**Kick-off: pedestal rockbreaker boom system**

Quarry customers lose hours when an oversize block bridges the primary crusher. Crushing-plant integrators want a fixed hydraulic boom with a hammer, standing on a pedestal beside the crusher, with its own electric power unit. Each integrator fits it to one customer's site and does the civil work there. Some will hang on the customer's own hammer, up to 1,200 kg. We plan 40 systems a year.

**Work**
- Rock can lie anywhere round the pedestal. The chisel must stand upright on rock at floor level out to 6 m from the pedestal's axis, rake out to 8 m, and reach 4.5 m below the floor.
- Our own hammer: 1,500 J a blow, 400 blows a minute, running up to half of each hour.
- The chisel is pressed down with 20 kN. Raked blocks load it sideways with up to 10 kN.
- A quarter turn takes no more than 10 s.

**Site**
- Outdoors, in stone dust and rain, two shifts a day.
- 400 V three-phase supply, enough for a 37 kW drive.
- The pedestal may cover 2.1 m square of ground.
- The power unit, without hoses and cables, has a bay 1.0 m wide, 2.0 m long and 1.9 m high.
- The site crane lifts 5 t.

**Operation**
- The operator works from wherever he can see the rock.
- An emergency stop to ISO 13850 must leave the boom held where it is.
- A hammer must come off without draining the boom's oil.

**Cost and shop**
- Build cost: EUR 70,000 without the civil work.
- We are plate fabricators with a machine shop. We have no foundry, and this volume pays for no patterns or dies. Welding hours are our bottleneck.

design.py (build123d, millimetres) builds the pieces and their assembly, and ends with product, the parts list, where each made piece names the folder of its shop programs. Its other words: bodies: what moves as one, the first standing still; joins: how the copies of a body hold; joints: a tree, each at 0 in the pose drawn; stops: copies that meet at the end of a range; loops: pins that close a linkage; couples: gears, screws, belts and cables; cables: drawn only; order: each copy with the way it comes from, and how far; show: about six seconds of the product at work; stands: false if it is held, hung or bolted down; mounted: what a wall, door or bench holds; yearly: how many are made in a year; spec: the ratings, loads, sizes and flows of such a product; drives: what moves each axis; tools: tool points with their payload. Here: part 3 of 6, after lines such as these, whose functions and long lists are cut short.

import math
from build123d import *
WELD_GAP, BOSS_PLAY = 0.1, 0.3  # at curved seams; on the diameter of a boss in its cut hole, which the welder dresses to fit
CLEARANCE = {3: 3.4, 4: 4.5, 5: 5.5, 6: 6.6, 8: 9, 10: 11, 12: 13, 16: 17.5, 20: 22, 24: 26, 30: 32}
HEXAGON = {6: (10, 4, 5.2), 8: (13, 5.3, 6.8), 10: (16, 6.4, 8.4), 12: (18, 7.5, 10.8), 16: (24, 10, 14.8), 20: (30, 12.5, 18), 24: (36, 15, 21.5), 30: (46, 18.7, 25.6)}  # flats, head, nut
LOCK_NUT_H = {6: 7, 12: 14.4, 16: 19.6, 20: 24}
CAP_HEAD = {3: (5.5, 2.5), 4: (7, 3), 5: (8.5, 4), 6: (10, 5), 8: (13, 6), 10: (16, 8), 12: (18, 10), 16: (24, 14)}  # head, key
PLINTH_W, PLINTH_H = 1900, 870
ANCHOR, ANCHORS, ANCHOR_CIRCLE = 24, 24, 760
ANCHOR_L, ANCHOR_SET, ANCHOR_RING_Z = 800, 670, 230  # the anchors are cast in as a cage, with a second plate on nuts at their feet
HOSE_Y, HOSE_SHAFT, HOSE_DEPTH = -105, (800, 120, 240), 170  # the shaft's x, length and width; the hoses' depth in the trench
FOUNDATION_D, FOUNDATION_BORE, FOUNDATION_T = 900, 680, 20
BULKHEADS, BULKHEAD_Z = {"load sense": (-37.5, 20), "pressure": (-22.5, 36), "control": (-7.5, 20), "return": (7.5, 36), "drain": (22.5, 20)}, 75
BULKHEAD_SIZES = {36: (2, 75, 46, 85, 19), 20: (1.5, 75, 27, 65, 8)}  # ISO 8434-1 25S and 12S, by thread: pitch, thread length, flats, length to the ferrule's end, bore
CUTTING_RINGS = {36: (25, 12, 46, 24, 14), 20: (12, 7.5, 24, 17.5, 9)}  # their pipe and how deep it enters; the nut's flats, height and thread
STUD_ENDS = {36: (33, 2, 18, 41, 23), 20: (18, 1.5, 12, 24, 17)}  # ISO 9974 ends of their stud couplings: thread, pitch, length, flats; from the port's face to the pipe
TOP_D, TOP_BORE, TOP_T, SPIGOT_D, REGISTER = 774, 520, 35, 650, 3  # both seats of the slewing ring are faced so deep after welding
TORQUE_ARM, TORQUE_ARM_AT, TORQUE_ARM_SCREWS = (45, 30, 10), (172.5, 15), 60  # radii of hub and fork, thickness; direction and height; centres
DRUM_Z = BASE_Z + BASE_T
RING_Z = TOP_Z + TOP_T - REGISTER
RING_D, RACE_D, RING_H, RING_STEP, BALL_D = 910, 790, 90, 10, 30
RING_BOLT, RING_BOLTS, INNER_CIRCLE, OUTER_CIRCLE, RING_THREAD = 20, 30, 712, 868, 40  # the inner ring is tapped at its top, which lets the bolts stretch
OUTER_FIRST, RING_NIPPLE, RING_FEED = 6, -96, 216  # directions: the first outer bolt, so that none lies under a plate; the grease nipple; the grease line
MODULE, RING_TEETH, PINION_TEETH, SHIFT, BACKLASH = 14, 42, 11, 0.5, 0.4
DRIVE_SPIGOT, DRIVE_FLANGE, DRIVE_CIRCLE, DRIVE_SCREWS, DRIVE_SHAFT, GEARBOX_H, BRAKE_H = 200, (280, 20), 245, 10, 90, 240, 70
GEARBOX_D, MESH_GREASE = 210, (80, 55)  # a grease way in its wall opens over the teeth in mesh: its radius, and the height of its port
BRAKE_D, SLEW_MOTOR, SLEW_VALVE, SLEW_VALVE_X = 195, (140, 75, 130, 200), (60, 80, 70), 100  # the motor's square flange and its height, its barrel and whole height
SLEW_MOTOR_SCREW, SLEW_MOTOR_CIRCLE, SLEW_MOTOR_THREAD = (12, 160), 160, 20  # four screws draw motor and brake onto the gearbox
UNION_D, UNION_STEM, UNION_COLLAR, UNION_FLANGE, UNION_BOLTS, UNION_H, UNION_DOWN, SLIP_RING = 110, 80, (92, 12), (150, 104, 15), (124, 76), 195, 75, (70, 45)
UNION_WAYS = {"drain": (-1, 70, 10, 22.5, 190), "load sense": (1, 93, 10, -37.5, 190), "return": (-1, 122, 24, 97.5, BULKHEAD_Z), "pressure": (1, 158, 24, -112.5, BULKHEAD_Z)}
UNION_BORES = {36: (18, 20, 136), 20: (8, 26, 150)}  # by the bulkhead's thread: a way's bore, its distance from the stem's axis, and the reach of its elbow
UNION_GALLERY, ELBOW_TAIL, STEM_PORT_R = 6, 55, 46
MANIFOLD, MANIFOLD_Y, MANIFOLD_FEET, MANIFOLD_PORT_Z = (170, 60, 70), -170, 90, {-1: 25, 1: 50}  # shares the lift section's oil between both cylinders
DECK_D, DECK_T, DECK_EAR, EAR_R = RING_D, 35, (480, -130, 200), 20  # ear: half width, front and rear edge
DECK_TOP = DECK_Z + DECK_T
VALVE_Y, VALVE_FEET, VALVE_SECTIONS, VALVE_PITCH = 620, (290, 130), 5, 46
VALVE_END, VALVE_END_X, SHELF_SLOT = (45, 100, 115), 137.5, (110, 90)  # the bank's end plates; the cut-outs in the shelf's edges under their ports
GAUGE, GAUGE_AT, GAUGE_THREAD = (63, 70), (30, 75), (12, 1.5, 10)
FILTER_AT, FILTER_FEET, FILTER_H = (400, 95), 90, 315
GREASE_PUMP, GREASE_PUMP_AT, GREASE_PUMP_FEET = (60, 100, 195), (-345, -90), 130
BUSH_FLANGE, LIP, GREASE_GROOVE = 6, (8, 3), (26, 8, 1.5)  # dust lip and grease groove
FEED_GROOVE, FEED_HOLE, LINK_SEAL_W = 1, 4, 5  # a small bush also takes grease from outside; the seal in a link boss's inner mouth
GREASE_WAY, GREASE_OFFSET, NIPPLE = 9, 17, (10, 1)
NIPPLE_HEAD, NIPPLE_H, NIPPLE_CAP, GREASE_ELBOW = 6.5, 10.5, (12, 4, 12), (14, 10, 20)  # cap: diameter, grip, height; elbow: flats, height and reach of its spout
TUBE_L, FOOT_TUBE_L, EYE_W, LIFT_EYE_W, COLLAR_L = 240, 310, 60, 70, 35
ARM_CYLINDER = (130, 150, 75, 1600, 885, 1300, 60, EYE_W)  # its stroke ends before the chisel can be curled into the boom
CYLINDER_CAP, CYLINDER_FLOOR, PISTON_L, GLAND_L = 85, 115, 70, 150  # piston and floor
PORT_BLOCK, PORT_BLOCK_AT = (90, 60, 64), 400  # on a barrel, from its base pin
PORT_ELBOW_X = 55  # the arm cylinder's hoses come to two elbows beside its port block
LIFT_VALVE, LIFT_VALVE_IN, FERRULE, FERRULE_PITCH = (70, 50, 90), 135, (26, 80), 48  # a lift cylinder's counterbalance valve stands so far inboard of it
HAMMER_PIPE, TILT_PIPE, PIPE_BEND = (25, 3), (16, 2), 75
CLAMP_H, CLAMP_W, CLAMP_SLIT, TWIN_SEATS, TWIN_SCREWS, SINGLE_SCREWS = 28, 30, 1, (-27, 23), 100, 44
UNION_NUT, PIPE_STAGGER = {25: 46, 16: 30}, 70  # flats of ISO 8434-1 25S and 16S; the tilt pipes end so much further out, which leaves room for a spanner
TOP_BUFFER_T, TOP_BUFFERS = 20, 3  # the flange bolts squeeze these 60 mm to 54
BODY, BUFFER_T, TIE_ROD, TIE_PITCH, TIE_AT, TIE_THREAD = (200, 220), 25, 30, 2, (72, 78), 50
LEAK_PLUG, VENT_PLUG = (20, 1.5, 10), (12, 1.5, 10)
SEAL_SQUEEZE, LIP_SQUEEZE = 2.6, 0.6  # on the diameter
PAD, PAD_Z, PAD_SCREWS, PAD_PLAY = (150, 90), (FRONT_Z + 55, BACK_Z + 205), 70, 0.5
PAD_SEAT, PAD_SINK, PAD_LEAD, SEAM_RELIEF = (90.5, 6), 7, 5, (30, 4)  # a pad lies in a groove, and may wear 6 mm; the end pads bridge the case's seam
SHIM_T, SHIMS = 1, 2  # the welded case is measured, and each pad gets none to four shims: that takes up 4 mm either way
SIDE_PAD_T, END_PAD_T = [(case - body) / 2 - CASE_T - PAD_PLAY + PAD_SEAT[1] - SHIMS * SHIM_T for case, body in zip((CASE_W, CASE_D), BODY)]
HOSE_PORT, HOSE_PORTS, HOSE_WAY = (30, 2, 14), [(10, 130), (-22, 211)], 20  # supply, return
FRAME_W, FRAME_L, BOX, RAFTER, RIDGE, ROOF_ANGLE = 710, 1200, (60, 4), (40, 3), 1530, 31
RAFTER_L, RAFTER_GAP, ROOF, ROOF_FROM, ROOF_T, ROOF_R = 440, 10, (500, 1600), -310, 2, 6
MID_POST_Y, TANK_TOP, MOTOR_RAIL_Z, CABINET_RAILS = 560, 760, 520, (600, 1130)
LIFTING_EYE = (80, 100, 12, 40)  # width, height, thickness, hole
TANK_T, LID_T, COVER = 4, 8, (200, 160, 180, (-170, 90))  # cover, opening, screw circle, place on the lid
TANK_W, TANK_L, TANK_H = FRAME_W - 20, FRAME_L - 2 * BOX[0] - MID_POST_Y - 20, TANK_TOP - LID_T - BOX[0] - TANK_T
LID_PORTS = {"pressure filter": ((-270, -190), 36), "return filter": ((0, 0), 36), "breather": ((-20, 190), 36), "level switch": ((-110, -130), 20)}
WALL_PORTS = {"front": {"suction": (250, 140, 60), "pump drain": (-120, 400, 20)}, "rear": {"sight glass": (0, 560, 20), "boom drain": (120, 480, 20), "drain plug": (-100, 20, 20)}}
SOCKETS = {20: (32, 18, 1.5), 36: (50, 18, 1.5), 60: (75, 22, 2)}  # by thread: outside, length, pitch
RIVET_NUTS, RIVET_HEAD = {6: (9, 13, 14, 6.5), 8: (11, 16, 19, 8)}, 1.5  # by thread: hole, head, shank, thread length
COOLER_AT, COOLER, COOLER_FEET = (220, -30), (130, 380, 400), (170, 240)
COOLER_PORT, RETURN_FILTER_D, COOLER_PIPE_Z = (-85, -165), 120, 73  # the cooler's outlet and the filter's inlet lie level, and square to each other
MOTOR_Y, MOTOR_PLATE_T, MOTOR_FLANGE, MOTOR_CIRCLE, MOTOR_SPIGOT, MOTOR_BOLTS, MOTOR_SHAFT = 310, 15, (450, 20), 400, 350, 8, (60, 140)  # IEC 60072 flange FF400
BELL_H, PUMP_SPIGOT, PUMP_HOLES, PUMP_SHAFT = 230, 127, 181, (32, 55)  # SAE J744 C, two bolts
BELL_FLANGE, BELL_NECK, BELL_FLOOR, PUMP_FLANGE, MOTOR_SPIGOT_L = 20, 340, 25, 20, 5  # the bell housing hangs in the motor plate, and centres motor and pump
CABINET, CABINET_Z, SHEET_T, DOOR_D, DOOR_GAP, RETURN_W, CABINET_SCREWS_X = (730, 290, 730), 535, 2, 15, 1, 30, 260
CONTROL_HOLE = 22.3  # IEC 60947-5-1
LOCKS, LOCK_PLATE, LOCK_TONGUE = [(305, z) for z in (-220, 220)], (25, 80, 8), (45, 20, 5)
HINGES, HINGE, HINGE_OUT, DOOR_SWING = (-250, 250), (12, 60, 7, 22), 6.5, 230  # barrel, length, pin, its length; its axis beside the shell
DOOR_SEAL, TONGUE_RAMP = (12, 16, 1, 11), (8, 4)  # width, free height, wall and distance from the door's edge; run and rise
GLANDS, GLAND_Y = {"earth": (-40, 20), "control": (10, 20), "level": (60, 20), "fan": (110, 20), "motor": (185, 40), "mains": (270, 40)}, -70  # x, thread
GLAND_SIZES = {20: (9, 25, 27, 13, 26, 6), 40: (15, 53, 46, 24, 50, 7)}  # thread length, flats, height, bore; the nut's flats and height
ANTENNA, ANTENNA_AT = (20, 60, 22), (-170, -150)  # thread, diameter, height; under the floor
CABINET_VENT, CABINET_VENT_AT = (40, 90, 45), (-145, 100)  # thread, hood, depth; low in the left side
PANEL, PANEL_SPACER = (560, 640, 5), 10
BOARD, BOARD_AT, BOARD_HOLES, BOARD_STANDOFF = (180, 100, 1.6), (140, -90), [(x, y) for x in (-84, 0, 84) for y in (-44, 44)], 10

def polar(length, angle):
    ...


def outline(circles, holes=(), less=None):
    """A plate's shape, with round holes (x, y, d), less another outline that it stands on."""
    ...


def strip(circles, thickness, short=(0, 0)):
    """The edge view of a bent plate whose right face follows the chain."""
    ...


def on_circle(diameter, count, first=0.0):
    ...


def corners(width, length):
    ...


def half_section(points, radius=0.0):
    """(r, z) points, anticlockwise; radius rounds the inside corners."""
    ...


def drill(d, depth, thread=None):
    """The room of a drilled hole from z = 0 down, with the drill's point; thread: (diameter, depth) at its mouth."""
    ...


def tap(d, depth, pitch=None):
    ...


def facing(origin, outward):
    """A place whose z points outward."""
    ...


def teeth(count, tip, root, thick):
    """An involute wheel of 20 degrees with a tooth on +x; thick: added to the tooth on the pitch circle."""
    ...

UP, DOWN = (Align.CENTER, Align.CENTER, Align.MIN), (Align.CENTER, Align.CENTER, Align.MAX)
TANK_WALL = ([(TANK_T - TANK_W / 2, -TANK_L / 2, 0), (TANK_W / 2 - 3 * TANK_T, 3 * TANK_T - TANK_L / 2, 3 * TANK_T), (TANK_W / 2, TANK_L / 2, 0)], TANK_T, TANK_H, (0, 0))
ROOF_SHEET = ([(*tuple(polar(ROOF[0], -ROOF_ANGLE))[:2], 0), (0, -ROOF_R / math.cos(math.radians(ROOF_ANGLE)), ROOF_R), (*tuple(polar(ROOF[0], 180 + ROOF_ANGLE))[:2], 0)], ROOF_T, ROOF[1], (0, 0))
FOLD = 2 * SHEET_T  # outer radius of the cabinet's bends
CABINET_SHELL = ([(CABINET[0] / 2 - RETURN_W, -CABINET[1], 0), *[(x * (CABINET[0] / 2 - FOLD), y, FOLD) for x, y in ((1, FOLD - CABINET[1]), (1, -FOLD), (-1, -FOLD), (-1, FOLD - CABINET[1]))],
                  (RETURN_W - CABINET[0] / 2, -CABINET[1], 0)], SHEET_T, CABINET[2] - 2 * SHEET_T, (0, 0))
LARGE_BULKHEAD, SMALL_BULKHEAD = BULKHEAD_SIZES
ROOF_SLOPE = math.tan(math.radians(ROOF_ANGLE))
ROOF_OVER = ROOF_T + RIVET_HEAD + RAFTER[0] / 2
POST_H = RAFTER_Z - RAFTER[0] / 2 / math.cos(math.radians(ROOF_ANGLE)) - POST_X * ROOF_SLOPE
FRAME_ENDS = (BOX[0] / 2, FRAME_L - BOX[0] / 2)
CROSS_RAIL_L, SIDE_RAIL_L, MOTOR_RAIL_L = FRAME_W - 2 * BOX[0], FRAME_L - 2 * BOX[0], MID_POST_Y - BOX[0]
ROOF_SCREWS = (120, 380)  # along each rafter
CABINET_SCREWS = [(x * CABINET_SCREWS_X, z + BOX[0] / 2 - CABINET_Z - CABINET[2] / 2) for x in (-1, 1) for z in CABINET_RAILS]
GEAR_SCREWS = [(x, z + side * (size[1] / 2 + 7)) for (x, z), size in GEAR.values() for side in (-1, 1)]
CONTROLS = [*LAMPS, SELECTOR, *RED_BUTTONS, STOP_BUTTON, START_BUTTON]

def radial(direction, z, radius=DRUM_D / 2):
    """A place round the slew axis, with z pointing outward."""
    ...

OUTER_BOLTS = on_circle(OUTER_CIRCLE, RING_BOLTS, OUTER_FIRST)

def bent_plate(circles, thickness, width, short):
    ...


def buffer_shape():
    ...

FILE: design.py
def make_top_buffer():
    with BuildPart() as pad:
        with BuildSketch():
            add(buffer_shape())
            with Locations(corners(2 * TIE_AT[0] + 70, 2 * TIE_AT[1] + 70)):  # room for the tie rods' nuts
                RectangleRounded(130, 130, 25, mode=Mode.SUBTRACT)
        extrude(amount=TOP_BUFFER_T)
    return pad.part


COUNTERSINK, PAD_WELL = 20, (22, PAD_SINK - 1)  # an ISO 10642 M8 head lies 1 mm under the well's floor


def wear_pad(thickness, relieved=False):
    with BuildPart() as pad:
        Box(*PAD, thickness, align=UP)
        chamfer(pad.edges().filter_by(Axis.X).group_by(Axis.Z)[-1], PAD_LEAD)
        with Locations([(side * PAD_SCREWS / 2, 0, thickness - PAD_WELL[1]) for side in (-1, 1)]):
            Cylinder(PAD_WELL[0] / 2, PAD_WELL[1], align=UP, mode=Mode.SUBTRACT)
            CounterSinkHole(CLEARANCE[8] / 2, COUNTERSINK / 2, counter_sink_angle=90)
        if relieved:
            with Locations((0, 0, thickness)):
                Box(SEAM_RELIEF[0], PAD[1], SEAM_RELIEF[1], align=DOWN, mode=Mode.SUBTRACT)
    return pad.part


def make_side_wear_pad():
    return wear_pad(SIDE_PAD_T)


def make_end_wear_pad():
    return wear_pad(END_PAD_T, relieved=True)


def make_pad_shim():
    with BuildPart() as shim:
        Box(*PAD, SHIM_T, align=UP)
        with GridLocations(PAD_SCREWS, 0, 2, 1):
            Hole(CLEARANCE[8] / 2)
    return shim.part


# ================================================================ power unit
def box_section(size, wall):
    with BuildSketch() as section:
        RectangleRounded(size, size, 2 * wall)
        RectangleRounded(size - 2 * wall, size - 2 * wall, wall, mode=Mode.SUBTRACT)
    return section.sketch


def rail(length, section=BOX, start=0, end=0, nuts=(), d=8):
    """Square tube along z; start and end are mitres about y, and nuts the heights of rivet nuts in its +x wall."""
    size = section[0]
    with BuildPart() as tube:
        extrude(box_section(*section).moved(Pos(0, 0, -size)), length + 2 * size)
        split(bisect_by=Plane((0, 0, 0), z_dir=(-math.tan(math.radians(start)), 0, 1)), keep=Keep.TOP)
        split(bisect_by=Plane((0, 0, length), z_dir=(-math.tan(math.radians(end)), 0, 1)), keep=Keep.BOTTOM)
        for z in nuts:
            with Locations(facing((size / 2, 0, z), (1, 0, 0))):
                Cylinder(RIVET_NUTS[d][0] / 2, section[1], align=DOWN, mode=Mode.SUBTRACT)
    return tube.part


RAILS = {"post": (POST_H, BOX, 0, -ROOF_ANGLE), "mid post": (TANK_TOP - BOX[0],), "side rail": (SIDE_RAIL_L,), "cross rail": (CROSS_RAIL_L,), "motor rail": (MOTOR_RAIL_L,),
         "cabinet rail": (CROSS_RAIL_L, BOX, 0, 0, [CROSS_RAIL_L / 2 + side * CABINET_SCREWS_X for side in (-1, 1)]), "rafter": (RAFTER_L, RAFTER, -ROOF_ANGLE, 0, ROOF_SCREWS, 6)}


def make_post():
    return rail(*RAILS["post"])


def make_mid_post():
    return rail(*RAILS["mid post"])


def make_side_rail():
    return rail(*RAILS["side rail"])


def make_cross_rail():
    return rail(*RAILS["cross rail"])


def make_motor_rail():
    return rail(*RAILS["motor rail"])


def make_cabinet_rail():
    return rail(*RAILS["cabinet rail"])


def make_rafter():
    return rail(*RAILS["rafter"])


EYE_FOOT = 60  # a lifting eye reaches so far under the ridge
EYE_Y = (BOX[0] / 2 - RAFTER[0] / 2 - LIFTING_EYE[2], FRAME_L - BOX[0] / 2 + RAFTER[0] / 2)  # front faces of the two eyes


def make_lifting_eye():
    width, height, thickness, hole = LIFTING_EYE
    with BuildPart() as eye:
        extrude(outline([(-width / 2, -EYE_FOOT, 0), (width / 2, -EYE_FOOT, 0), (0, height - width / 2, width / 2)], [(0, height - width / 2, hole)]), thickness)
    return eye.part


ROOF_SCREW_AT = [RAFTER_GAP + along + ROOF_OVER * ROOF_SLOPE for along in ROOF_SCREWS]  # from the ridge
ROOF_END, ROOF_HOLE = ROOF_FROM + ROOF[1], 8
ROOF_HOLES = [(polar(at, -90 + side * (90 - ROOF_ANGLE)) + Vector(0, 0, ROOF_END - y), polar(1, 90 - side * ROOF_ANGLE)) for side in (-1, 1) for at in ROOF_SCREW_AT for y in FRAME_ENDS]
ROOF_SLOTS = [ROOF_END - y - LIFTING_EYE[2] / 2 for y in EYE_Y]
ROOF_SLOT = (52, LIFTING_EYE[2] + 4)  # from the ridge down each slope; along the ridge


def make_roof():
    with BuildPart() as roof:
        add(bent_plate(*ROOF_SHEET))
        with Locations([facing(*hole) for hole in ROOF_HOLES]):
            Cylinder(ROOF_HOLE / 2, 3 * ROOF_T, mode=Mode.SUBTRACT)
        for z in ROOF_SLOTS:
            with BuildSketch(Plane.XY.offset(z)):
                Polygon((0, 10), *[tuple(polar(ROOF_SLOT[0], -90 + side * (90 - ROOF_ANGLE)) + polar(out, 90 - side * ROOF_ANGLE))[:2] for side, out in ((-1, 5), (-1, -5), (1, -5), (1, 5))], align=None)
            extrude(amount=ROOF_SLOT[1] / 2, both=True, mode=Mode.SUBTRACT)
    return roof.part


def make_motor_plate():
    with BuildPart() as plate:
        Box(FRAME_W - BOX[0], MOTOR_RAIL_L - 10, MOTOR_PLATE_T, align=UP)
        Hole(BELL_NECK / 2 + 2)
        with PolarLocations(MOTOR_CIRCLE / 2, MOTOR_BOLTS, 22.5):
            Hole(CLEARANCE[16] / 2)
    return plate.part


SOCKET_HOLE = 2  # over the thread
TANK_PORTS = {**{name: ("front", (along, -TANK_L / 2, z), (0, -1, 0), d) for name, (along, z, d) in WALL_PORTS["front"].items()},
              **{name: ("rear", (TANK_W / 2, along, z), (1, 0, 0), d) for name, (along, z, d) in WALL_PORTS["rear"].items()}}


def tank_wall(side):
    with BuildPart() as wall:
        add(bent_plate(*TANK_WALL))
        for name in WALL_PORTS[side]:
            _, at, outward, d = TANK_PORTS[name]
            with Locations(facing(at, outward)):
                Cylinder((d + SOCKET_HOLE) / 2, TANK_T, align=DOWN, mode=Mode.SUBTRACT)
    return wall.part


def make_tank_front_wall():
    return tank_wall("front")


def make_tank_rear_wall():
    return tank_wall("rear")


def make_tank_floor():
    with BuildPart() as floor:
        Box(TANK_W + 12, TANK_L + 12, TANK_T, align=UP)
    return floor.part


COVER_SCREWS = [(COVER[3][0] + x, COVER[3][1] + y) for x, y in on_circle(COVER[2], 6)]
COOLER_SCREWS = [(COOLER_AT[0] + x, COOLER_AT[1] + y) for x, y in corners(*COOLER_FEET)]


def make_tank_lid():
    with BuildPart() as lid:
        Box(TANK_W + 12, TANK_L + 12, LID_T, align=UP)
        for points, d in [([COVER[3]], COVER[1]), (COVER_SCREWS, 6), (COOLER_SCREWS, 8), *[([at], d + SOCKET_HOLE) for at, d in LID_PORTS.values()]]:
            with Locations(points):
                Hole(d / 2)
    return lid.part


COVER_T, GASKET_T, GASKET_SQUEEZE = 4, 3, 0.5


def make_tank_cover():
    with BuildPart() as cover:
        Cylinder(COVER[0] / 2, COVER_T, align=UP)
        with PolarLocations(COVER[2] / 2, 6):
            Hole(CLEARANCE[6] / 2)
    return cover.part


def make_cover_gasket():
    with BuildPart() as gasket:
        Cylinder(COVER[0] / 2, GASKET_T, align=UP)
        Hole(COVER[1] / 2)
        with PolarLocations(COVER[2] / 2, 6):
            Hole(CLEARANCE[6] / 2)
    return gasket.part


SHELL_HOLES = [(x, 0, z + CABINET_SHELL[2] / 2) for x, z in CABINET_SCREWS]
VENT_HOLE, VENT_HOLE_D = (-CABINET[0] / 2, *CABINET_VENT_AT), CABINET_VENT[0] + 0.5
FLOOR_HOLES = [*[((x, GLAND_Y), d) for x, d in GLANDS.values()], (ANTENNA_AT, ANTENNA[0])]


def make_cabinet_shell():
    with BuildPart() as shell:
        add(bent_plate(*CABINET_SHELL))
        with Locations([facing(at, (0, 1, 0)) for at in SHELL_HOLES]):
            Cylinder(CLEARANCE[8] / 2, SHEET_T, align=DOWN, mode=Mode.SUBTRACT)
        with Locations(facing(VENT_HOLE, (-1, 0, 0))):
            Cylinder(VENT_HOLE_D / 2, SHEET_T, align=DOWN, mode=Mode.SUBTRACT)
    return shell.part


def cabinet_end(holes=()):
    with BuildPart() as plate:
        with BuildSketch():
            RectangleRounded(*CABINET[:2], FOLD, align=(Align.CENTER, Align.MAX))
            for at, d in holes:
                with Locations(at):
                    Circle(d / 2 + 0.25, mode=Mode.SUBTRACT)
        extrude(amount=SHEET_T)
    return plate.part


def make_cabinet_top():
    return cabinet_end()


def make_cabinet_floor():
    return cabinet_end(FLOOR_HOLES)


def make_cabinet_sill():  # closes the frame that the door's seal bears on
    with BuildPart() as sill:
        Box(CABINET[0] - 2 * RETURN_W - BOSS_PLAY, RETURN_W - SHEET_T, SHEET_T, align=UP)
    return sill.part


def make_cabinet_door():
    """A tray whose face is z = 0; its rims point down."""
    with BuildPart() as door:
        half = CABINET[0] / 2
        rim = strip([(half, -DOOR_D, 0), (half - FOLD, -FOLD, FOLD), (FOLD - half, -FOLD, FOLD), (-half, -DOOR_D, 0)], SHEET_T)
        for plane in (Plane.XZ, Plane.YZ):
            extrude(plane * rim, half - FOLD, both=True)
        with Locations(CONTROLS + LOCKS):
            Hole(CONTROL_HOLE / 2)
    return door.part


BOARD_SCREWS = [(BOARD_AT[0] + x, BOARD_AT[1] + y) for x, y in BOARD_HOLES]


def make_gear_panel():
    with BuildPart() as panel:
        Box(*PANEL, align=UP)
        for points, d in ((CABINET_SCREWS, CLEARANCE[8]), (GEAR_SCREWS, 5), (BOARD_SCREWS, 3)):
            with Locations(points):
                Hole(d / 2)
    return panel.part


def make_valve_driver_board():
    with BuildPart() as board:
        Box(*BOARD, align=UP)
        with Locations(BOARD_HOLES):
            Hole(3.2 / 2)
    return board.part


# ================================================================ bought parts
def hexagon(flats, height, bore=0.0, below=0.0, shank=0.0):
    """A hexagon on z = 0, with a bore, or a shank that points down."""
    with BuildPart() as part:
        with BuildSketch():
            RegularPolygon(flats / 2, 6, major_radius=False)
        extrude(amount=height)
        if bore:
            Hole(bore / 2)
        if shank:
            Cylinder(shank / 2, below, align=DOWN)
    return part.part


def hex_bolt(d, length):
    return hexagon(*HEXAGON[d][:2], below=length, shank=d)


def nut(d):
    return hexagon(HEXAGON[d][0], HEXAGON[d][2], d)


def lock_nut(d):
    with BuildPart() as part:
        add(nut(d))
        add(stack((0.9 * HEXAGON[d][0], HEXAGON[d][2], LOCK_NUT_H[d]), bore=d))
    return part.part


def rivet_nut(d):
    """As set, its shank fills the hole; the fold behind the wall is left off."""
    hole, head, shank, threaded = RIVET_NUTS[d]
    with BuildPart() as part:
        add(stack((hole, -shank, 0), (head, 0, RIVET_HEAD), bore=d))
        add(stack((d + 1, threaded - shank, RIVET_HEAD)), mode=Mode.SUBTRACT)
    return part.part


def o_ring(bore, cord):
    return Torus((bore + cord) / 2, cord / 2)


def socket_screw(d, length, head, key):
    """head: the (r, z) of its rim, from the shank up."""
    with BuildPart() as screw:
        revolve(half_section([(0, -length), (d / 2, -length), *head, (0, head[-1][1])]), Axis.Z)
        with BuildSketch(Plane.XY.offset(head[-1][1])):
            RegularPolygon(key / 2, 6, major_radius=False)
        extrude(amount=-0.4 * d, mode=Mode.SUBTRACT)
    return screw.part


def cap_screw(d, length):
    return socket_screw(d, length, [(d / 2, 0), (CAP_HEAD[d][0] / 2, 0), (CAP_HEAD[d][0] / 2, d)], CAP_HEAD[d][1])


def button_screw(d, length):
    r = 0.875 * d
    return socket_screw(d, length, [(d / 2, 0), (r, 0), (r, 0.1 * d), (0.8 * r, 0.35 * d), (0.5 * r, 0.55 * d)], 0.62 * d)


def countersunk_screw(length):
    return socket_screw(8, length, [(4, -4.96), (8.96, 0)], 5)


def stack(*steps, bore=0.0):
    """A round part of (diameter, from, to) steps along z."""
    with BuildPart() as part:
        for d, low, high in steps:
            with Locations((0, 0, low)):
                Cylinder(d / 2, high - low, align=UP)
        if bore:
            Hole(bore / 2)
    return part.part


ANCHOR_AT, ANCHOR_FOOT_Z = on_circle(ANCHOR_CIRCLE, ANCHORS), ANCHOR_RING_Z - HEXAGON[ANCHOR][2]


def make_plinth():
    with BuildPart() as plinth:
        Box(PLINTH_W, PLINTH_W, PLINTH_H, align=UP)
        chamfer(plinth.edges().group_by(Axis.Z)[-1], 25)
        add(stack((FOUNDATION_D, ANCHOR_RING_Z, ANCHOR_RING_Z + FOUNDATION_T), bore=FOUNDATION_BORE), mode=Mode.SUBTRACT)
        with Locations([(x, y, PLINTH_H) for x, y in ANCHOR_AT]):
            Cylinder(ANCHOR / 2, ANCHOR_SET, align=DOWN, mode=Mode.SUBTRACT)
        with Locations([(x, y, ANCHOR_FOOT_Z) for x, y in ANCHOR_AT]):
            add(nut(ANCHOR), mode=Mode.SUBTRACT)
        with Locations((HOSE_SHAFT[0], HOSE_Y, 0)):
            Box(*HOSE_SHAFT[1:], PLINTH_H, align=UP, mode=Mode.SUBTRACT)
    return plinth.part


BALL_Z = (RING_H - RING_STEP) / 2  # above the outer ring's underside
RACE_PORTS, MESH_PORT = [radial(direction, BALL_Z, RING_D / 2) for direction in (RING_NIPPLE, RING_FEED)], radial(90, MESH_GREASE[1], GEARBOX_D / 2)

def make_inner_ring():
    """The fixed ring, with its teeth and the row of balls."""
    with BuildPart() as ring:
        Cylinder(RACE_D / 2 - 2, RING_H, align=UP)
        with Locations((0, 0, RING_STEP + BALL_Z)):
            Torus(RACE_D / 2, BALL_D / 2)
        pitch = MODULE * RING_TEETH / 2
        extrude(teeth(RING_TEETH, pitch + MODULE * (1.25 + SHIFT), pitch - MODULE * (1 - SHIFT), BACKLASH).moved(Rot(0, 0, 90)), RING_H, dir=(0, 0, 1), mode=Mode.SUBTRACT)
        Cylinder(SPIGOT_D / 2 + 0.2, REGISTER + 1, align=UP, mode=Mode.SUBTRACT)
        with PolarLocations(INNER_CIRCLE / 2, RING_BOLTS):
            Hole(RING_BOLT / 2)
            Cylinder(CLEARANCE[RING_BOLT] / 2, RING_H - RING_THREAD, align=UP, mode=Mode.SUBTRACT)
    return ring.part


def make_outer_ring():
    with BuildPart() as ring:
        add(stack((RING_D, 0, RING_H), bore=RACE_D))
        with Locations((0, 0, BALL_Z)):
            Torus(RACE_D / 2, BALL_D / 2 + 0.1, mode=Mode.SUBTRACT)
        with Locations(OUTER_BOLTS):
            Hole(CLEARANCE[RING_BOLT] / 2)
        with Locations(RACE_PORTS):
            add(drill(FEED_HOLE, (RING_D - RACE_D - BALL_D) / 2 + 2, (NIPPLE[0], 9)), mode=Mode.SUBTRACT)
    return ring.part


PINION_Z, PINION_H, SHAFT_TOP = RING_Z + 5 - DECK_TOP, RING_H - 5, 150
SLEW_MOTOR_HOLES = on_circle(SLEW_MOTOR_CIRCLE, 4, 45)


def make_slew_gearbox():
    with BuildPart() as case:
        add(stack((DRIVE_SPIGOT, -DECK_T, 0), (DRIVE_FLANGE[0], 0, DRIVE_FLANGE[1]), (GEARBOX_D, DRIVE_FLANGE[1], GEARBOX_H)))
        with Locations(MESH_PORT):
            add(drill(FEED_HOLE, GEARBOX_D / 2 - MESH_GREASE[0], (NIPPLE[0], 9)), mode=Mode.SUBTRACT)
        with Locations(facing((0, MESH_GREASE[0], -DECK_T), (0, 0, -1))):
            add(drill(GREASE_WAY, DECK_T + MESH_GREASE[1] + FEED_HOLE), mode=Mode.SUBTRACT)
        Cylinder(DRIVE_SHAFT / 2, 2 * SHAFT_TOP, mode=Mode.SUBTRACT)
        with PolarLocations(DRIVE_CIRCLE / 2, DRIVE_SCREWS):
            Hole(CLEARANCE[16] / 2)
        with Locations([(x, y, GEARBOX_H) for x, y in SLEW_MOTOR_HOLES]):
            add(tap(SLEW_MOTOR_SCREW[0], SLEW_MOTOR_THREAD), mode=Mode.SUBTRACT)
    return case.part


def make_slew_pinion():
    pitch = MODULE * PINION_TEETH / 2
    with BuildPart() as pinion:
        extrude(teeth(PINION_TEETH, pitch + MODULE * (1 + SHIFT), pitch - MODULE * (1.25 - SHIFT), -BACKLASH).moved(Rot(0, 0, 90)), PINION_H, dir=(0, 0, 1))
        Cylinder(DRIVE_SHAFT / 2 - 0.03, SHAFT_TOP - PINION_Z - 0.1, align=UP)
    return pinion.part


def make_slew_brake():
    with BuildPart() as brake:
        Cylinder(BRAKE_D / 2, BRAKE_H, align=UP)
        with Locations(SLEW_MOTOR_HOLES):
            Hole(CLEARANCE[SLEW_MOTOR_SCREW[0]] / 2)
    return brake.part


def make_slew_motor():
    """The axial-piston motor, with the block of its counterbalance valves and cross-port reliefs on the side."""
    square, flange, barrel, height = SLEW_MOTOR
    with BuildPart() as motor:
        Box(square, square, flange, align=UP)
        chamfer(motor.edges().filter_by(Axis.Z), 10)
        with Locations(SLEW_MOTOR_HOLES):
            Hole(CLEARANCE[SLEW_MOTOR_SCREW[0]] / 2)
        add(stack((barrel, flange, height)))
        with Locations((SLEW_VALVE_X, 0, flange)):
            Box(*SLEW_VALVE, align=DOWN)
    return motor.part


def stud_port(size, bore, depth):
    """The room of a stud coupling's port, whose spot face is z = 0."""
    d, pitch, length, flats, _ = STUD_ENDS[size]
    return stack((flats + 9, 0, 10), (d, -length - pitch, 0), (bore, -depth, 0))


def hose_elbow(reach, bore, flats):
    """A swivel elbow that stands out along z, and whose hose tail points along y."""
    with BuildPart() as elbow:
        Cylinder(flats / 2 - 2, reach, align=UP)
        with Locations((0, 0, reach)):
            Box(flats, flats, flats)
        with Locations(facing((0, 0, reach), (0, 1, 0))):
            Cylinder(flats / 2 - 2, ELBOW_TAIL, align=UP)
            add(stack((bore + 1, -bore / 2 - 1, ELBOW_TAIL)), mode=Mode.SUBTRACT)
        Cylinder(bore / 2, reach, align=UP, mode=Mode.SUBTRACT)
    return elbow.part


UNION_Z = DRUM_Z + TORQUE_ARM_AT[1] + TORQUE_ARM[2]
STEM_HEAD, STEM_TOP, STEM_PLAY, COLLAR_Z = (UNION_D - 6, 190), UNION_H - 10, 0.06, 15 - UNION_DOWN  # its top and its collar, from the deck's top
STEM_PORTS = {name: radial(direction, DRUM_Z + z - UNION_Z, STEM_PORT_R) for name, (*_, direction, z) in UNION_WAYS.items()}


def make_union_housing():
    """An elbow stands on each gallery, and sends its hose to the rear."""
    with BuildPart() as housing:
        add(stack((UNION_D, -UNION_DOWN, UNION_H), (SLIP_RING[0], UNION_H, UNION_H + SLIP_RING[1])))
        Box(*UNION_FLANGE, align=UP)
        for name, (side, z, *_) in UNION_WAYS.items():
            size = BULKHEADS[name][1]
            bore, _, reach = UNION_BORES[size]
            with Locations(Location((0, 0, z), (0, 90 * side, 0))):
                add(hose_elbow(reach, bore, size))
                Cylinder(bore / 2, reach, align=UP, mode=Mode.SUBTRACT)
        add(stack((UNION_STEM, -UNION_DOWN, STEM_TOP), (UNION_COLLAR[0], COLLAR_Z, COLLAR_Z + UNION_COLLAR[1])), mode=Mode.SUBTRACT)
        with GridLocations(*UNION_BOLTS, 2, 2):
            Cylinder(CLEARANCE[10] / 2, UNION_FLANGE[2], align=UP, mode=Mode.SUBTRACT)
    return housing.part


def make_union_stem():
    """It hangs in the housing by its collar. Each way runs from a port in its head up to its gallery; the seals between these are left off."""
    deck = DECK_TOP - UNION_Z
    with BuildPart() as stem:
        add(stack((STEM_HEAD[0], 0, STEM_HEAD[1]), (UNION_STEM - STEM_PLAY, STEM_HEAD[1], deck + STEM_TOP - 1), (UNION_COLLAR[0] - 1, deck + COLLAR_Z, deck + COLLAR_Z + UNION_COLLAR[1] - STEM_PLAY)))
        for name, (_, z, width, direction, _) in UNION_WAYS.items():
            size = BULKHEADS[name][1]
            bore, r, _ = UNION_BORES[size]
            with Locations((0, 0, deck + z)):
                add(stack((UNION_STEM, -width / 2, width / 2), bore=UNION_STEM - 2 * UNION_GALLERY), mode=Mode.SUBTRACT)
            with Locations(polar(r, direction)):
                add(stack((bore + 1, STEM_PORTS[name].position.Z - width / 2, deck + z + width / 2)), mode=Mode.SUBTRACT)
            with Locations(radial(direction, deck + z, r)):
                Cylinder(bore / 2, UNION_STEM / 2, align=UP, mode=Mode.SUBTRACT)
            with Locations(STEM_PORTS[name]):
                add(stud_port(size, bore, STEM_PORT_R - r), mode=Mode.SUBTRACT)
        with Locations([facing((x, y, 0), (0, 0, -1)) for x, y in on_circle(TORQUE_ARM_SCREWS, 2, TORQUE_ARM_AT[0])]):
            add(tap(10, 18), mode=Mode.SUBTRACT)
    return stem.part


def bulkhead_union(d):
    """With the outer hose's nut and ferrule; the drum's face is z = 0."""
    _, length, flats, end, bore = BULKHEAD_SIZES[d]
    tube, entry, *_ = CUTTING_RINGS[d]
    with BuildPart() as union:
        add(screw_in(d, length, flats, (d, 12, end)))
        with Locations((0, 0, end / 4)):
            add(hexagon(flats, end / 4))
        Hole(bore / 2)
        add(stack((tube, -length, entry - length)), mode=Mode.SUBTRACT)
    return union.part


def pipe_nut(d):
    """With its cutting ring; the union's end is z = 0."""
    tube, _, flats, height, threaded = CUTTING_RINGS[d]
    with BuildPart() as part:
        with Locations((0, 0, threaded - height)):
            add(hexagon(flats, height, tube))
        Cylinder(d / 2, threaded, align=UP, mode=Mode.SUBTRACT)
    return part.part


def stud_coupling(size):
    """With its nut and cutting ring; the port's face is z = 0."""
    (d, _, length, flats, seat_z), (tube, entry, nut_flats, height, threaded) = STUD_ENDS[size], CUTTING_RINGS[size]
    with BuildPart() as coupling:
        add(screw_in(d, length, flats, (size, 12, seat_z + entry)))
        with Locations((0, 0, seat_z + entry - threaded)):
            add(hexagon(nut_flats, height))
        Hole(BULKHEAD_SIZES[size][4] / 2)
        add(stack((tube, seat_z, seat_z + entry + height)), mode=Mode.SUBTRACT)
    return coupling.part


def make_lift_manifold():
    with BuildPart() as manifold:
        Box(MANIFOLD[1], MANIFOLD_FEET + 26, UNION_FLANGE[2], align=UP)
        Box(*MANIFOLD, align=UP)
        with GridLocations(0, MANIFOLD_FEET, 1, 2):
            Hole(CLEARANCE[10] / 2)
    return manifold.part


VALVE_H, CHECK_VALVE_H = 130, 95
CHECK_PORT, GAUGE_PORT = Pos(-VALVE_END_X, 0, VALVE_END[2]), facing((-VALVE_END_X - VALVE_END[0] / 2, *GAUGE_AT), (-1, 0, 0))


def make_valve_bank():
    """The first section, the hammer's, has one work port and one solenoid; a stop keeps its spool and lever from going the other way."""
    with BuildPart() as bank:
        Box(VALVE_FEET[0] + 36, VALVE_FEET[1] + 30, 20, align=UP)
        Box(2 * VALVE_END_X + VALVE_END[0], *VALVE_END[1:], align=UP)
        for k, section in enumerate(GridLocations(VALVE_PITCH, 0, VALVE_SECTIONS, 1)):
            with Locations(section):
                Box(VALVE_PITCH - 3, 120, VALVE_H, align=UP)
                with Locations([(0, 100, z) for z in (45, 81)[:1 + (k > 0)]]):  # solenoids
                    Box(VALVE_PITCH - 6, 90, 34, align=UP)
                with Locations((0, -70, 70)):  # hand lever
                    Box(24, 24, 30, align=UP)
                    Cylinder(4, 130, align=UP)
                    with Locations((0, 0, 125)):
                        Cylinder(11, 26, align=UP)
        with Locations(CHECK_PORT):  # the tank way runs straight down through the left end plate
            add(stud_port(LARGE_BULKHEAD, HOSE_WAY, VALVE_END[2]), mode=Mode.SUBTRACT)
        with Locations(GAUGE_PORT):
            add(tap(GAUGE_THREAD[0], GAUGE_THREAD[2] + 2, GAUGE_THREAD[1]), mode=Mode.SUBTRACT)
        with GridLocations(*VALVE_FEET, 2, 2):
            Hole(CLEARANCE[10] / 2)
    return bank.part


def make_return_check_valve():
    d, _, length, flats, _ = STUD_ENDS[LARGE_BULKHEAD]
    with BuildPart() as valve:
        add(screw_in(d, length, flats, (LARGE_BULKHEAD, 12, CHECK_VALVE_H)))
        with Locations((0, 0, 20)):
            add(hexagon(UNION_NUT[HAMMER_PIPE[0]], 50))
        Hole(BULKHEAD_SIZES[LARGE_BULKHEAD][4] / 2)
    return valve.part


def make_pressure_gauge():
    d, reach = GAUGE
    with BuildPart() as gauge:
        add(screw_in(GAUGE_THREAD[0], GAUGE_THREAD[2], 19, (14, 12, reach - 32), (d, reach - 32, reach)))
        fillet(gauge.edges().filter_by(GeomType.CIRCLE).group_by(SortBy.RADIUS)[-1], 4)
        add(stack((d - 12, reach - 3, reach)), mode=Mode.SUBTRACT)
    return gauge.part


BOWL_THREAD = (52, 16, 2)


def make_line_filter():
    with BuildPart() as body:
        Box(FILTER_FEET + 26, 70, 15, align=UP)
        Cylinder(33, FILTER_H, align=UP)
        with Locations((0, 0, FILTER_H)):
            Cylinder(BOWL_THREAD[0] / 2, BOWL_THREAD[1] + 4, align=DOWN, mode=Mode.SUBTRACT)
        with GridLocations(FILTER_FEET, 0, 2, 1):
            Hole(CLEARANCE[10] / 2)
    return body.part


def make_line_filter_bowl():
    with BuildPart() as bowl:
        Cylinder(30, 140, align=UP)
        fillet(bowl.edges().sort_by(Axis.Z)[-1], 15)
        Cylinder(BOWL_THREAD[0] / 2, BOWL_THREAD[1], align=DOWN)
    return bowl.part


def make_grease_pump():
    with BuildPart() as pump:
        Box(GREASE_PUMP[0], GREASE_PUMP_FEET + 26, 15, align=UP)
        Box(*GREASE_PUMP, align=UP)
        fillet(pump.edges().group_by(Axis.Z)[-1], 10)
        with GridLocations(0, GREASE_PUMP_FEET, 1, 2):
            Hole(CLEARANCE[10] / 2)
    return pump.part


ALONG_X, EYE_NECK, EYE_THREAD = Rot(0, 90, 0), (76, 70, 125), (56, 2, 40)  # neck: diameter, from and to; thread: diameter, pitch, length


def eye(pin, width, toward, reach):
    """A bushed eye about z, with its neck and grease nipple."""
    with BuildPart() as part:
        Cylinder(pin / 2 + 25, width)
        with Locations((toward * reach / 2, 0)):
            Box(reach, pin + 10, width)
        with Locations(Location((0, pin / 2 + 24, 0), (-90, 0, 0))):
            Cylinder(NIPPLE_HEAD / 2, 12, align=UP)
        Hole(pin / 2)
    return part.part


def cylinder_barrel(bore, tube, rod, closed, stroke, front, *_):
    """Along x from the base pin: cap, tube, bolted gland, port block and the line to the rod side."""
    r, gland = tube / 2, front - GLAND_L
    with BuildPart() as barrel:
        add(eye(60, EYE_W, 1, CYLINDER_CAP))
        with Locations(ALONG_X):
            add(stack((tube - 20, CYLINDER_CAP - 5, CYLINDER_CAP), (tube, CYLINDER_CAP, gland), (tube + 12, gland - 30, front - 85), (tube + 22, front - 85, front - 40), (rod + 24, front - 40, front)))
        with Locations([ALONG_X * Pos(x, y, front - 40) for x, y in on_circle(tube - 2, 12)]):
            Cylinder(7.5, 11, align=UP)
        with Locations((PORT_BLOCK_AT, r + 15, 0)):
            Box(*PORT_BLOCK)
        with Locations((gland + 10, r + 10, 0)):
            Box(40, 44, 36)
        with Locations(Pos(PORT_BLOCK_AT, r + 20, 0) * ALONG_X):
            Cylinder(8, gland - PORT_BLOCK_AT, align=UP)
        with Locations(ALONG_X):
            add(stack((bore, CYLINDER_FLOOR, CYLINDER_FLOOR + PISTON_L + stroke), (rod + 0.06, CYLINDER_FLOOR, front),
                      *[(rod + 14, front - z, front - z + 10) for z in (16, 45, 70)]), mode=Mode.SUBTRACT)  # grooves of wiper and rod seals
    return barrel.part


def make_arm_barrel():
    with BuildPart() as barrel:
        add(cylinder_barrel(*ARM_CYLINDER))
        with Locations([Plane((PORT_BLOCK_AT, ARM_CYLINDER[1] / 2 + 25, 0), x_dir=(0, side, 0), z_dir=(0, 0, side)) for side in (-1, 1)]):
            add(hose_elbow(PORT_ELBOW_X, 12, FERRULE[0]))
    return barrel.part


def cylinder_rod(bore, tube, rod, closed, *_):
    """Along x, from the rod's pin back to the piston with its seal and wear ring grooves."""
    tail = CYLINDER_FLOOR - closed
    with BuildPart() as part:
        with Locations(ALONG_X):
            add(stack((rod, tail, -EYE_NECK[2]), (EYE_THREAD[0], -EYE_NECK[2], EYE_THREAD[2] - EYE_NECK[2]), (bore - 6, tail, tail + PISTON_L), *[(bore - 0.06, tail + z, tail + z + 14) for z in (0, 19, 37, PISTON_L - 14)]))
    return part.part


def cylinder_eye(bore, tube, rod, closed, stroke, front, pin, width):
    with BuildPart() as part:
        add(eye(pin, width, -1, EYE_NECK[1] + 5))
        with Locations(ALONG_X):
            add(stack((EYE_NECK[0], -EYE_NECK[2], -EYE_NECK[1])))
            add(stack((EYE_THREAD[0], -EYE_NECK[2], EYE_THREAD[2] - EYE_NECK[2])), mode=Mode.SUBTRACT)
    return part.part


def make_lift_valve():
    """On two steel pipes from the port block's side, z = 0; its hoses' ferrules point to the base pin."""
    middle = LIFT_VALVE_IN - PORT_BLOCK[2] / 2
    with BuildPart() as valve:
        with GridLocations(LIFT_VALVE[0] / 2, 0, 2, 1):
            Cylinder(TILT_PIPE[0] / 2, middle, align=UP)
        with Locations((0, 0, middle)):
            Box(*LIFT_VALVE)
        with Locations([facing((-LIFT_VALVE[0] / 2, 0, middle + side * FERRULE_PITCH / 2), (-1, 0, 0)) for side in (-1, 1)]):
            add(hexagon(FERRULE[0], FERRULE[1] / 3))
            Cylinder(FERRULE[0] / 2 - 1, FERRULE[1], align=UP)
    return valve.part


def dust_lip(pin):
    return stack((pin + LIP[0] + 2 * LIP_SQUEEZE, -LIP[1], 0), bore=pin - LIP_SQUEEZE)


def make_grease_nipple():
    with BuildPart() as nipple:
        add(hexagon(11, 3, below=5.5, shank=NIPPLE[0]))
        add(stack((5, 3, 7), (NIPPLE_HEAD, NIPPLE_H - NIPPLE_CAP[1], NIPPLE_H)))
    return nipple.part


def make_nipple_cap():
    """The nipple's top is z = 0."""
    d, grip, height = NIPPLE_CAP
    with BuildPart() as cap:
        add(stack((d, -grip, height - grip)))
        fillet(cap.edges().sort_by(Axis.Z)[-1], 3)
        Cylinder((NIPPLE_HEAD - LIP_SQUEEZE) / 2, grip, align=DOWN, mode=Mode.SUBTRACT)
    return cap.part


def make_grease_elbow():
    flats, z, reach = GREASE_ELBOW
    with BuildPart() as elbow:
        add(hexagon(flats, z + flats / 2, below=7, shank=NIPPLE[0]))
        with Locations(facing((0, 0, z), (1, 0, 0))):
            Cylinder(5, reach, align=UP)
            Cylinder(FEED_HOLE / 2, reach, align=UP, mode=Mode.SUBTRACT)
        add(stack((FEED_HOLE + 1, -7, z + 3)), mode=Mode.SUBTRACT)
    return elbow.part


def clamp_half(length, centres, seats):
    """Half of a DIN 3015 clamp; the pipes lie along y, just above its top."""
    with BuildPart() as half:
        Box(length, CLAMP_W, CLAMP_H, align=UP)
        for x, d in seats:
            with Locations(Location((x, 0, CLAMP_H + CLAMP_SLIT / 2), (90, 0, 0))):
                Hole(d / 2)
        with GridLocations(centres, 0, 2, 1):
            Hole(CLEARANCE[8] / 2)
    return half.part


def make_stop_valve():
    """A ball valve with a cutting-ring end, which sits on the pipe below z = 0."""
    with BuildPart() as valve:
        with Locations((0, 0, -20)):
            add(hexagon(UNION_NUT[HAMMER_PIPE[0]], 25))
        with Locations((0, 0, 5)):
            Box(44, 44, 55, align=UP)
        with Locations((0, 0, 60)):
            add(hexagon(36, 25))
        add(stack((32, 85, 140)))
        with Locations(Location((22, 0, 32), (0, 90, 0))):
            Cylinder(7, 16, align=UP)
        Cylinder(HAMMER_PIPE[0] / 2, 20, align=DOWN, mode=Mode.SUBTRACT)
        Hole(9.5)
    return valve.part


def pipe_coupling(d):
    """A cutting-ring union and the hose's ferrule; the pipe ends at z = 0."""
    with BuildPart() as coupling:
        with Locations(Location((0, 0, -18), (0, 0, 30))):
            add(hexagon(UNION_NUT[d], 40))
        add(stack((d + 8, 22, 65)))
        Cylinder(d / 2, 18, align=DOWN, mode=Mode.SUBTRACT)
        Hole(d / 2 - 3)
    return coupling.part


def plug(d, length):
    """DIN 908."""
    with BuildPart() as part:
        add(stack((d, -length, 0), (d + (5 if d < 40 else 8), 0, 4)))
        with Locations((0, 0, -3)):
            add(hexagon(d / 2, 7), mode=Mode.SUBTRACT)
    return part.part


def make_leak_plug():
    """DIN 906, sunk in its hole."""
    d, _, length = LEAK_PLUG
    with BuildPart() as part:
        add(stack((d, -length, 0)))
        with Locations((0, 0, -length / 2)):
            add(hexagon(d / 2, length), mode=Mode.SUBTRACT)
    return part.part


def piston_seal(d, width, bore):
    return stack((d, 0, width), bore=bore - SEAL_SQUEEZE)


def screw_in(d, length, flats, *steps, bore=0.0):
    """A fitting with a threaded end below z = 0, a hexagon, and round steps above or below."""
    with BuildPart() as part:
        add(hexagon(flats, 12, below=length, shank=d))
        add(stack(*steps))
        if bore:
            Hole(bore / 2)
    return part.part


ROTOR, ROTOR_PLAY = [(MOTOR_SHAFT[0], -MOTOR_SHAFT[1], 520), (230, 170, 440)], 0.1
PUMP_ROTOR = [(PUMP_SHAFT[0], -190, PUMP_SHAFT[1]), (105, -175, -85)]  # shaft and cylinder block


def make_motor_rotor():
    with BuildPart() as rotor:
        add(stack(*ROTOR))
        with Locations((MOTOR_SHAFT[0] / 2, 0, -MOTOR_SHAFT[1])):  # key, DIN 6885
            Box(8, 18, 110, align=UP)
    return rotor.part


def make_pump_rotor():
    with BuildPart() as rotor:
        add(stack(*PUMP_ROTOR))
        with Locations((PUMP_SHAFT[0] / 2, 0, PUMP_SHAFT[1])):  # key, DIN 6885
            Box(6, 10, 40, align=DOWN)
        with Locations((0, 0, PUMP_ROTOR[1][2])):
            with PolarLocations(36, 9):  # the pistons' bores
                Cylinder(10, 70, align=DOWN, mode=Mode.SUBTRACT)
    return rotor.part


def make_electric_motor():
    """IEC 225S, upright, with the flange's face on z = 0."""
    with BuildPart() as motor:
        add(stack((MOTOR_SPIGOT, -MOTOR_SPIGOT_L, 0), (MOTOR_FLANGE[0], 0, MOTOR_FLANGE[1]), (320, MOTOR_FLANGE[1], 130), (370, 130, 480), (430, 480, 650)))
        fillet(motor.edges().sort_by(Axis.Z)[-1], 35)
        with Locations((0, 0, 130)):
            with PolarLocations(195, 24):  # fins
                Box(36, 6, 350, align=UP)
        with Locations((0, 205, 220)):  # terminal box, toward the tank
            Box(200, 75, 200, align=UP)
        add(stack(*[(d + ROTOR_PLAY, max(low, -MOTOR_SPIGOT_L) - ROTOR_PLAY / 2, high + ROTOR_PLAY / 2) for d, low, high in ROTOR]), mode=Mode.SUBTRACT)
        with Locations(Location((0, 0, 675), (90, 0, 0))):  # eye bolt
            Cylinder(30, 14)
            Cylinder(17, 14, mode=Mode.SUBTRACT)
        with PolarLocations(MOTOR_CIRCLE / 2, MOTOR_BOLTS, 22.5):
            Cylinder(CLEARANCE[16] / 2, MOTOR_FLANGE[1], align=UP, mode=Mode.SUBTRACT)
    return motor.part


def make_bell_housing():
    with BuildPart() as bell:
        revolve(half_section([(BELL_NECK / 2 - 10, 0), (MOTOR_FLANGE[0] / 2, 0), (MOTOR_FLANGE[0] / 2, -BELL_FLANGE), (BELL_NECK / 2, -BELL_FLANGE), (115, -110), (112, -BELL_H), (PUMP_SPIGOT / 2, -BELL_H),
                              (PUMP_SPIGOT / 2, BELL_FLOOR - BELL_H), (102, BELL_FLOOR - BELL_H), (105, -108)]), Axis.Z)
        Cylinder(MOTOR_SPIGOT / 2 + 0.03, MOTOR_SPIGOT_L + 1, align=DOWN, mode=Mode.SUBTRACT)  # H7, for the motor's spigot
        with PolarLocations(MOTOR_CIRCLE / 2, MOTOR_BOLTS, 22.5):
            Hole(CLEARANCE[16] / 2)
        with Locations([(side * PUMP_HOLES / 2, 0, -BELL_H) for side in (-1, 1)]):
            Cylinder(16 / 2, BELL_FLOOR, align=UP, mode=Mode.SUBTRACT)
    return bell.part


COUPLING_GAP, COUPLING_HUBS = BELL_H - MOTOR_SHAFT[1] - PUMP_SHAFT[1], (40, 70)


def make_shaft_coupling():
    """The pump's shaft ends at z = 0."""
    with BuildPart() as coupling:
        add(stack((90, -COUPLING_HUBS[0], 0), (135, 0, COUPLING_GAP), (115, COUPLING_GAP, COUPLING_GAP + COUPLING_HUBS[1])))
        for d, z, align, key in ((PUMP_SHAFT[0], 0, DOWN, (6, 10)), (MOTOR_SHAFT[0], COUPLING_GAP, UP, (8, 18))):
            with Locations((0, 0, z)):
                Cylinder(d / 2, 100, align=align, mode=Mode.SUBTRACT)
                with Locations((d / 2, 0, 0)):
                    Box(*key, 100, align=align, mode=Mode.SUBTRACT)
    return coupling.part


def make_piston_pump():
    with BuildPart() as pump:
        with BuildSketch():
            SlotOverall(PUMP_HOLES + 34, 140)
        extrude(amount=-PUMP_FLANGE)
        add(stack((PUMP_SPIGOT - 0.06, 0, 10), (120, -60, 0)))
        with Locations((0, 0, -55)):
            Box(136, 150, 145, align=DOWN)
        with Locations((0, -95, -90)):  # pressure and load-sense regulator
            Box(100, 40, 60, align=DOWN)
        add(stack(*[(d + ROTOR_PLAY, low - ROTOR_PLAY / 2, high + ROTOR_PLAY / 2) for d, low, high in PUMP_ROTOR]), mode=Mode.SUBTRACT)
        with Locations([(side * PUMP_HOLES / 2, 0, 0) for side in (-1, 1)]):
            Cylinder(CLEARANCE[16] / 2, PUMP_FLANGE, align=DOWN, mode=Mode.SUBTRACT)
    return pump.part


COOLER_BOX, COOLER_GLAND = (50, 50, 50), (20, 20)
COOLER_GLAND_AT = facing((0, -(COOLER[1] + COOLER_BOX[1]) / 2, COOLER[2] - 80), (0, -1, 0))
COOLER_PORT_AT, FILTER_PORT_AT = facing((*COOLER_PORT, COOLER_PIPE_Z), (-1, 0, 0)), facing((0, -RETURN_FILTER_D / 2, COOLER_PIPE_Z - SOCKETS[LID_PORTS["return filter"][1]][1]), (0, -1, 0))


def make_return_filter():
    with BuildPart() as body:
        add(screw_in(LID_PORTS["return filter"][1], 16, 50, (RETURN_FILTER_D, 12, 130), (32, -450, -16)))
        with Locations(FILTER_PORT_AT):
            Cylinder(24, 30, align=DOWN)
            add(stud_port(LARGE_BULKHEAD, HOSE_WAY, 40), mode=Mode.SUBTRACT)
    return body.part


def make_oil_cooler():
    with BuildPart() as cooler:
        Box(COOLER_FEET[0] + 26, COOLER[1], 5, align=UP)
        Box(*COOLER, align=UP)
        with Locations(Location((COOLER[0] / 2, 0, COOLER[2] / 2 + 10), (0, 90, 0))):  # fan
            Cylinder(160, 80, mode=Mode.SUBTRACT)
            Cylinder(55, 80)
        with Locations(COOLER_GLAND_AT):  # terminal box, and its cable gland
            Box(*COOLER_BOX, align=DOWN)
            Cylinder(COOLER_GLAND[0] / 2, COOLER_GLAND[1], align=UP)
        with Locations([(-COOLER[0] / 2, 0, z) for z in range(60, COOLER[2] - 20, 30)]):  # core
            Box(16, COOLER[1] - 50, 14, mode=Mode.SUBTRACT)
        with Locations(COOLER_PORT_AT):
            Cylinder(24, 30, align=DOWN)
            add(stud_port(LARGE_BULKHEAD, HOSE_WAY, 40), mode=Mode.SUBTRACT)
        with GridLocations(*COOLER_FEET, 2, 2):
            Hole(CLEARANCE[8] / 2)
    return cooler.part


def switchgear(size):
    """A panel device with a fixing lug above and below."""
    with BuildPart() as device:
        Box(size[0], size[1], 0.7 * size[2], align=UP)
        Box(size[0], 0.6 * size[1], size[2], align=UP)
        Box(20, size[1] + 28, 4, align=UP)
        with GridLocations(0, size[1] + 14, 1, 2):
            Hole(CLEARANCE[5] / 2)
    return device.part


def control(*head):
    """A 22 mm control; the door's face is z = 0."""
    return stack((22, -16, 0), (19, -48, -16), *head)


FRAME_Z = -DOOR_D - DOOR_GAP  # the cabinet's front, from the door's face
LOCK_SHAFT, TONGUE_SCREW, TONGUE_Z = 12, (6, 10), FRAME_Z - SHEET_T - LOCK_TONGUE[2]


def make_door_lock():
    with BuildPart() as lock:
        with BuildSketch():
            RectangleRounded(*LOCK_PLATE[:2], 8)
        extrude(amount=LOCK_PLATE[2])
        add(stack((22, FRAME_Z, 0)))
        with Locations((0, 0, LOCK_PLATE[2])):
            CounterBoreHole(LOCK_SHAFT / 2 + 0.05, LOCK_SHAFT / 2 + 2.5, 6)
    return lock.part


def make_lock_insert():
    with BuildPart() as insert:
        add(stack((LOCK_SHAFT, TONGUE_Z + LOCK_TONGUE[2], LOCK_PLATE[2] - 6), (LOCK_SHAFT + 4, LOCK_PLATE[2] - 6, LOCK_PLATE[2] - 4)))
        Box(8, 8, LOCK_PLATE[2], align=UP)  # for the key
        with Locations((0, 0, TONGUE_Z)):
            Box(8, 8, LOCK_TONGUE[2], align=UP)
            Cylinder(TONGUE_SCREW[0] / 2, TONGUE_SCREW[1] + 2, align=UP, mode=Mode.SUBTRACT)
    return insert.part


def make_lock_tongue():
    reach, width, thickness = LOCK_TONGUE
    top = TONGUE_Z + thickness
    with BuildPart() as tongue:
        with BuildSketch(Plane.XY.offset(TONGUE_Z)):
            SlotCenterPoint((reach / 2 - width / 4, 0), (0, 0), width)
            Rectangle(8, 8, mode=Mode.SUBTRACT)
        extrude(amount=thickness)
        with BuildSketch(Plane.YZ.offset(reach / 3)):  # ramps that draw the door onto its seal
            Polygon((width / 2 - TONGUE_RAMP[0], top), (width / 2, top - TONGUE_RAMP[1]), (width / 2, top), align=None)
            mirror(about=Plane.YZ)
        extrude(amount=reach, mode=Mode.SUBTRACT)
    return tongue.part


def make_door_seal():
    """A hollow profile at its free height; the shut door squeezes it by 2 mm, which takes 70 N at the locks' edge."""
    width, height, wall, edge = DOOR_SEAL
    middle = edge + width / 2
    with BuildPart() as seal:
        with BuildSketch(mode=Mode.PRIVATE) as way:
            RectangleRounded(CABINET[0] - 2 * middle, CABINET[2] - 2 * middle, 2 * width)
        for less, mode in ((0, Mode.ADD), (wall, Mode.SUBTRACT)):
            with BuildSketch(Plane.XZ):
                with Locations((CABINET[0] / 2 - middle, -SHEET_T - height / 2)):
                    Rectangle(width - 2 * less, height - 2 * less)
                fillet(vertices().group_by(Axis.Y)[0], width / 3 - less)
            sweep(path=way.wire(), mode=mode)
    return seal.part


def hinge_half(side):
    """A weld-on hinge about z, with a lip for the seam; the lower half, side -1, has the pin."""
    d, length, pin_d, pin_l = HINGE
    with BuildPart() as half:
        Cylinder(d / 2, length / 2, align=UP if side > 0 else DOWN)
        fillet(half.edges().filter_by(GeomType.CIRCLE).sort_by(Axis.Z)[-1 if side > 0 else 0], 4)
        with BuildSketch():
            Polygon(*[(x, -side * y) for x, y in ((0, 0), (HINGE_OUT, FOLD), (HINGE_OUT, d), (0, d / 2 - 0.5))], align=None)
        extrude(amount=length / 2 - 5, dir=(0, 0, side))
        Cylinder(pin_d / 2 + 0.05 * (side > 0), pin_l + (side > 0), align=UP, mode=Mode.SUBTRACT if side > 0 else Mode.ADD)
    return half.part


def cable_gland(d):
    length, flats, height, bore, *_ = GLAND_SIZES[d]
    return screw_in(d, length, flats, (flats - 2, 12, height), bore=bore)
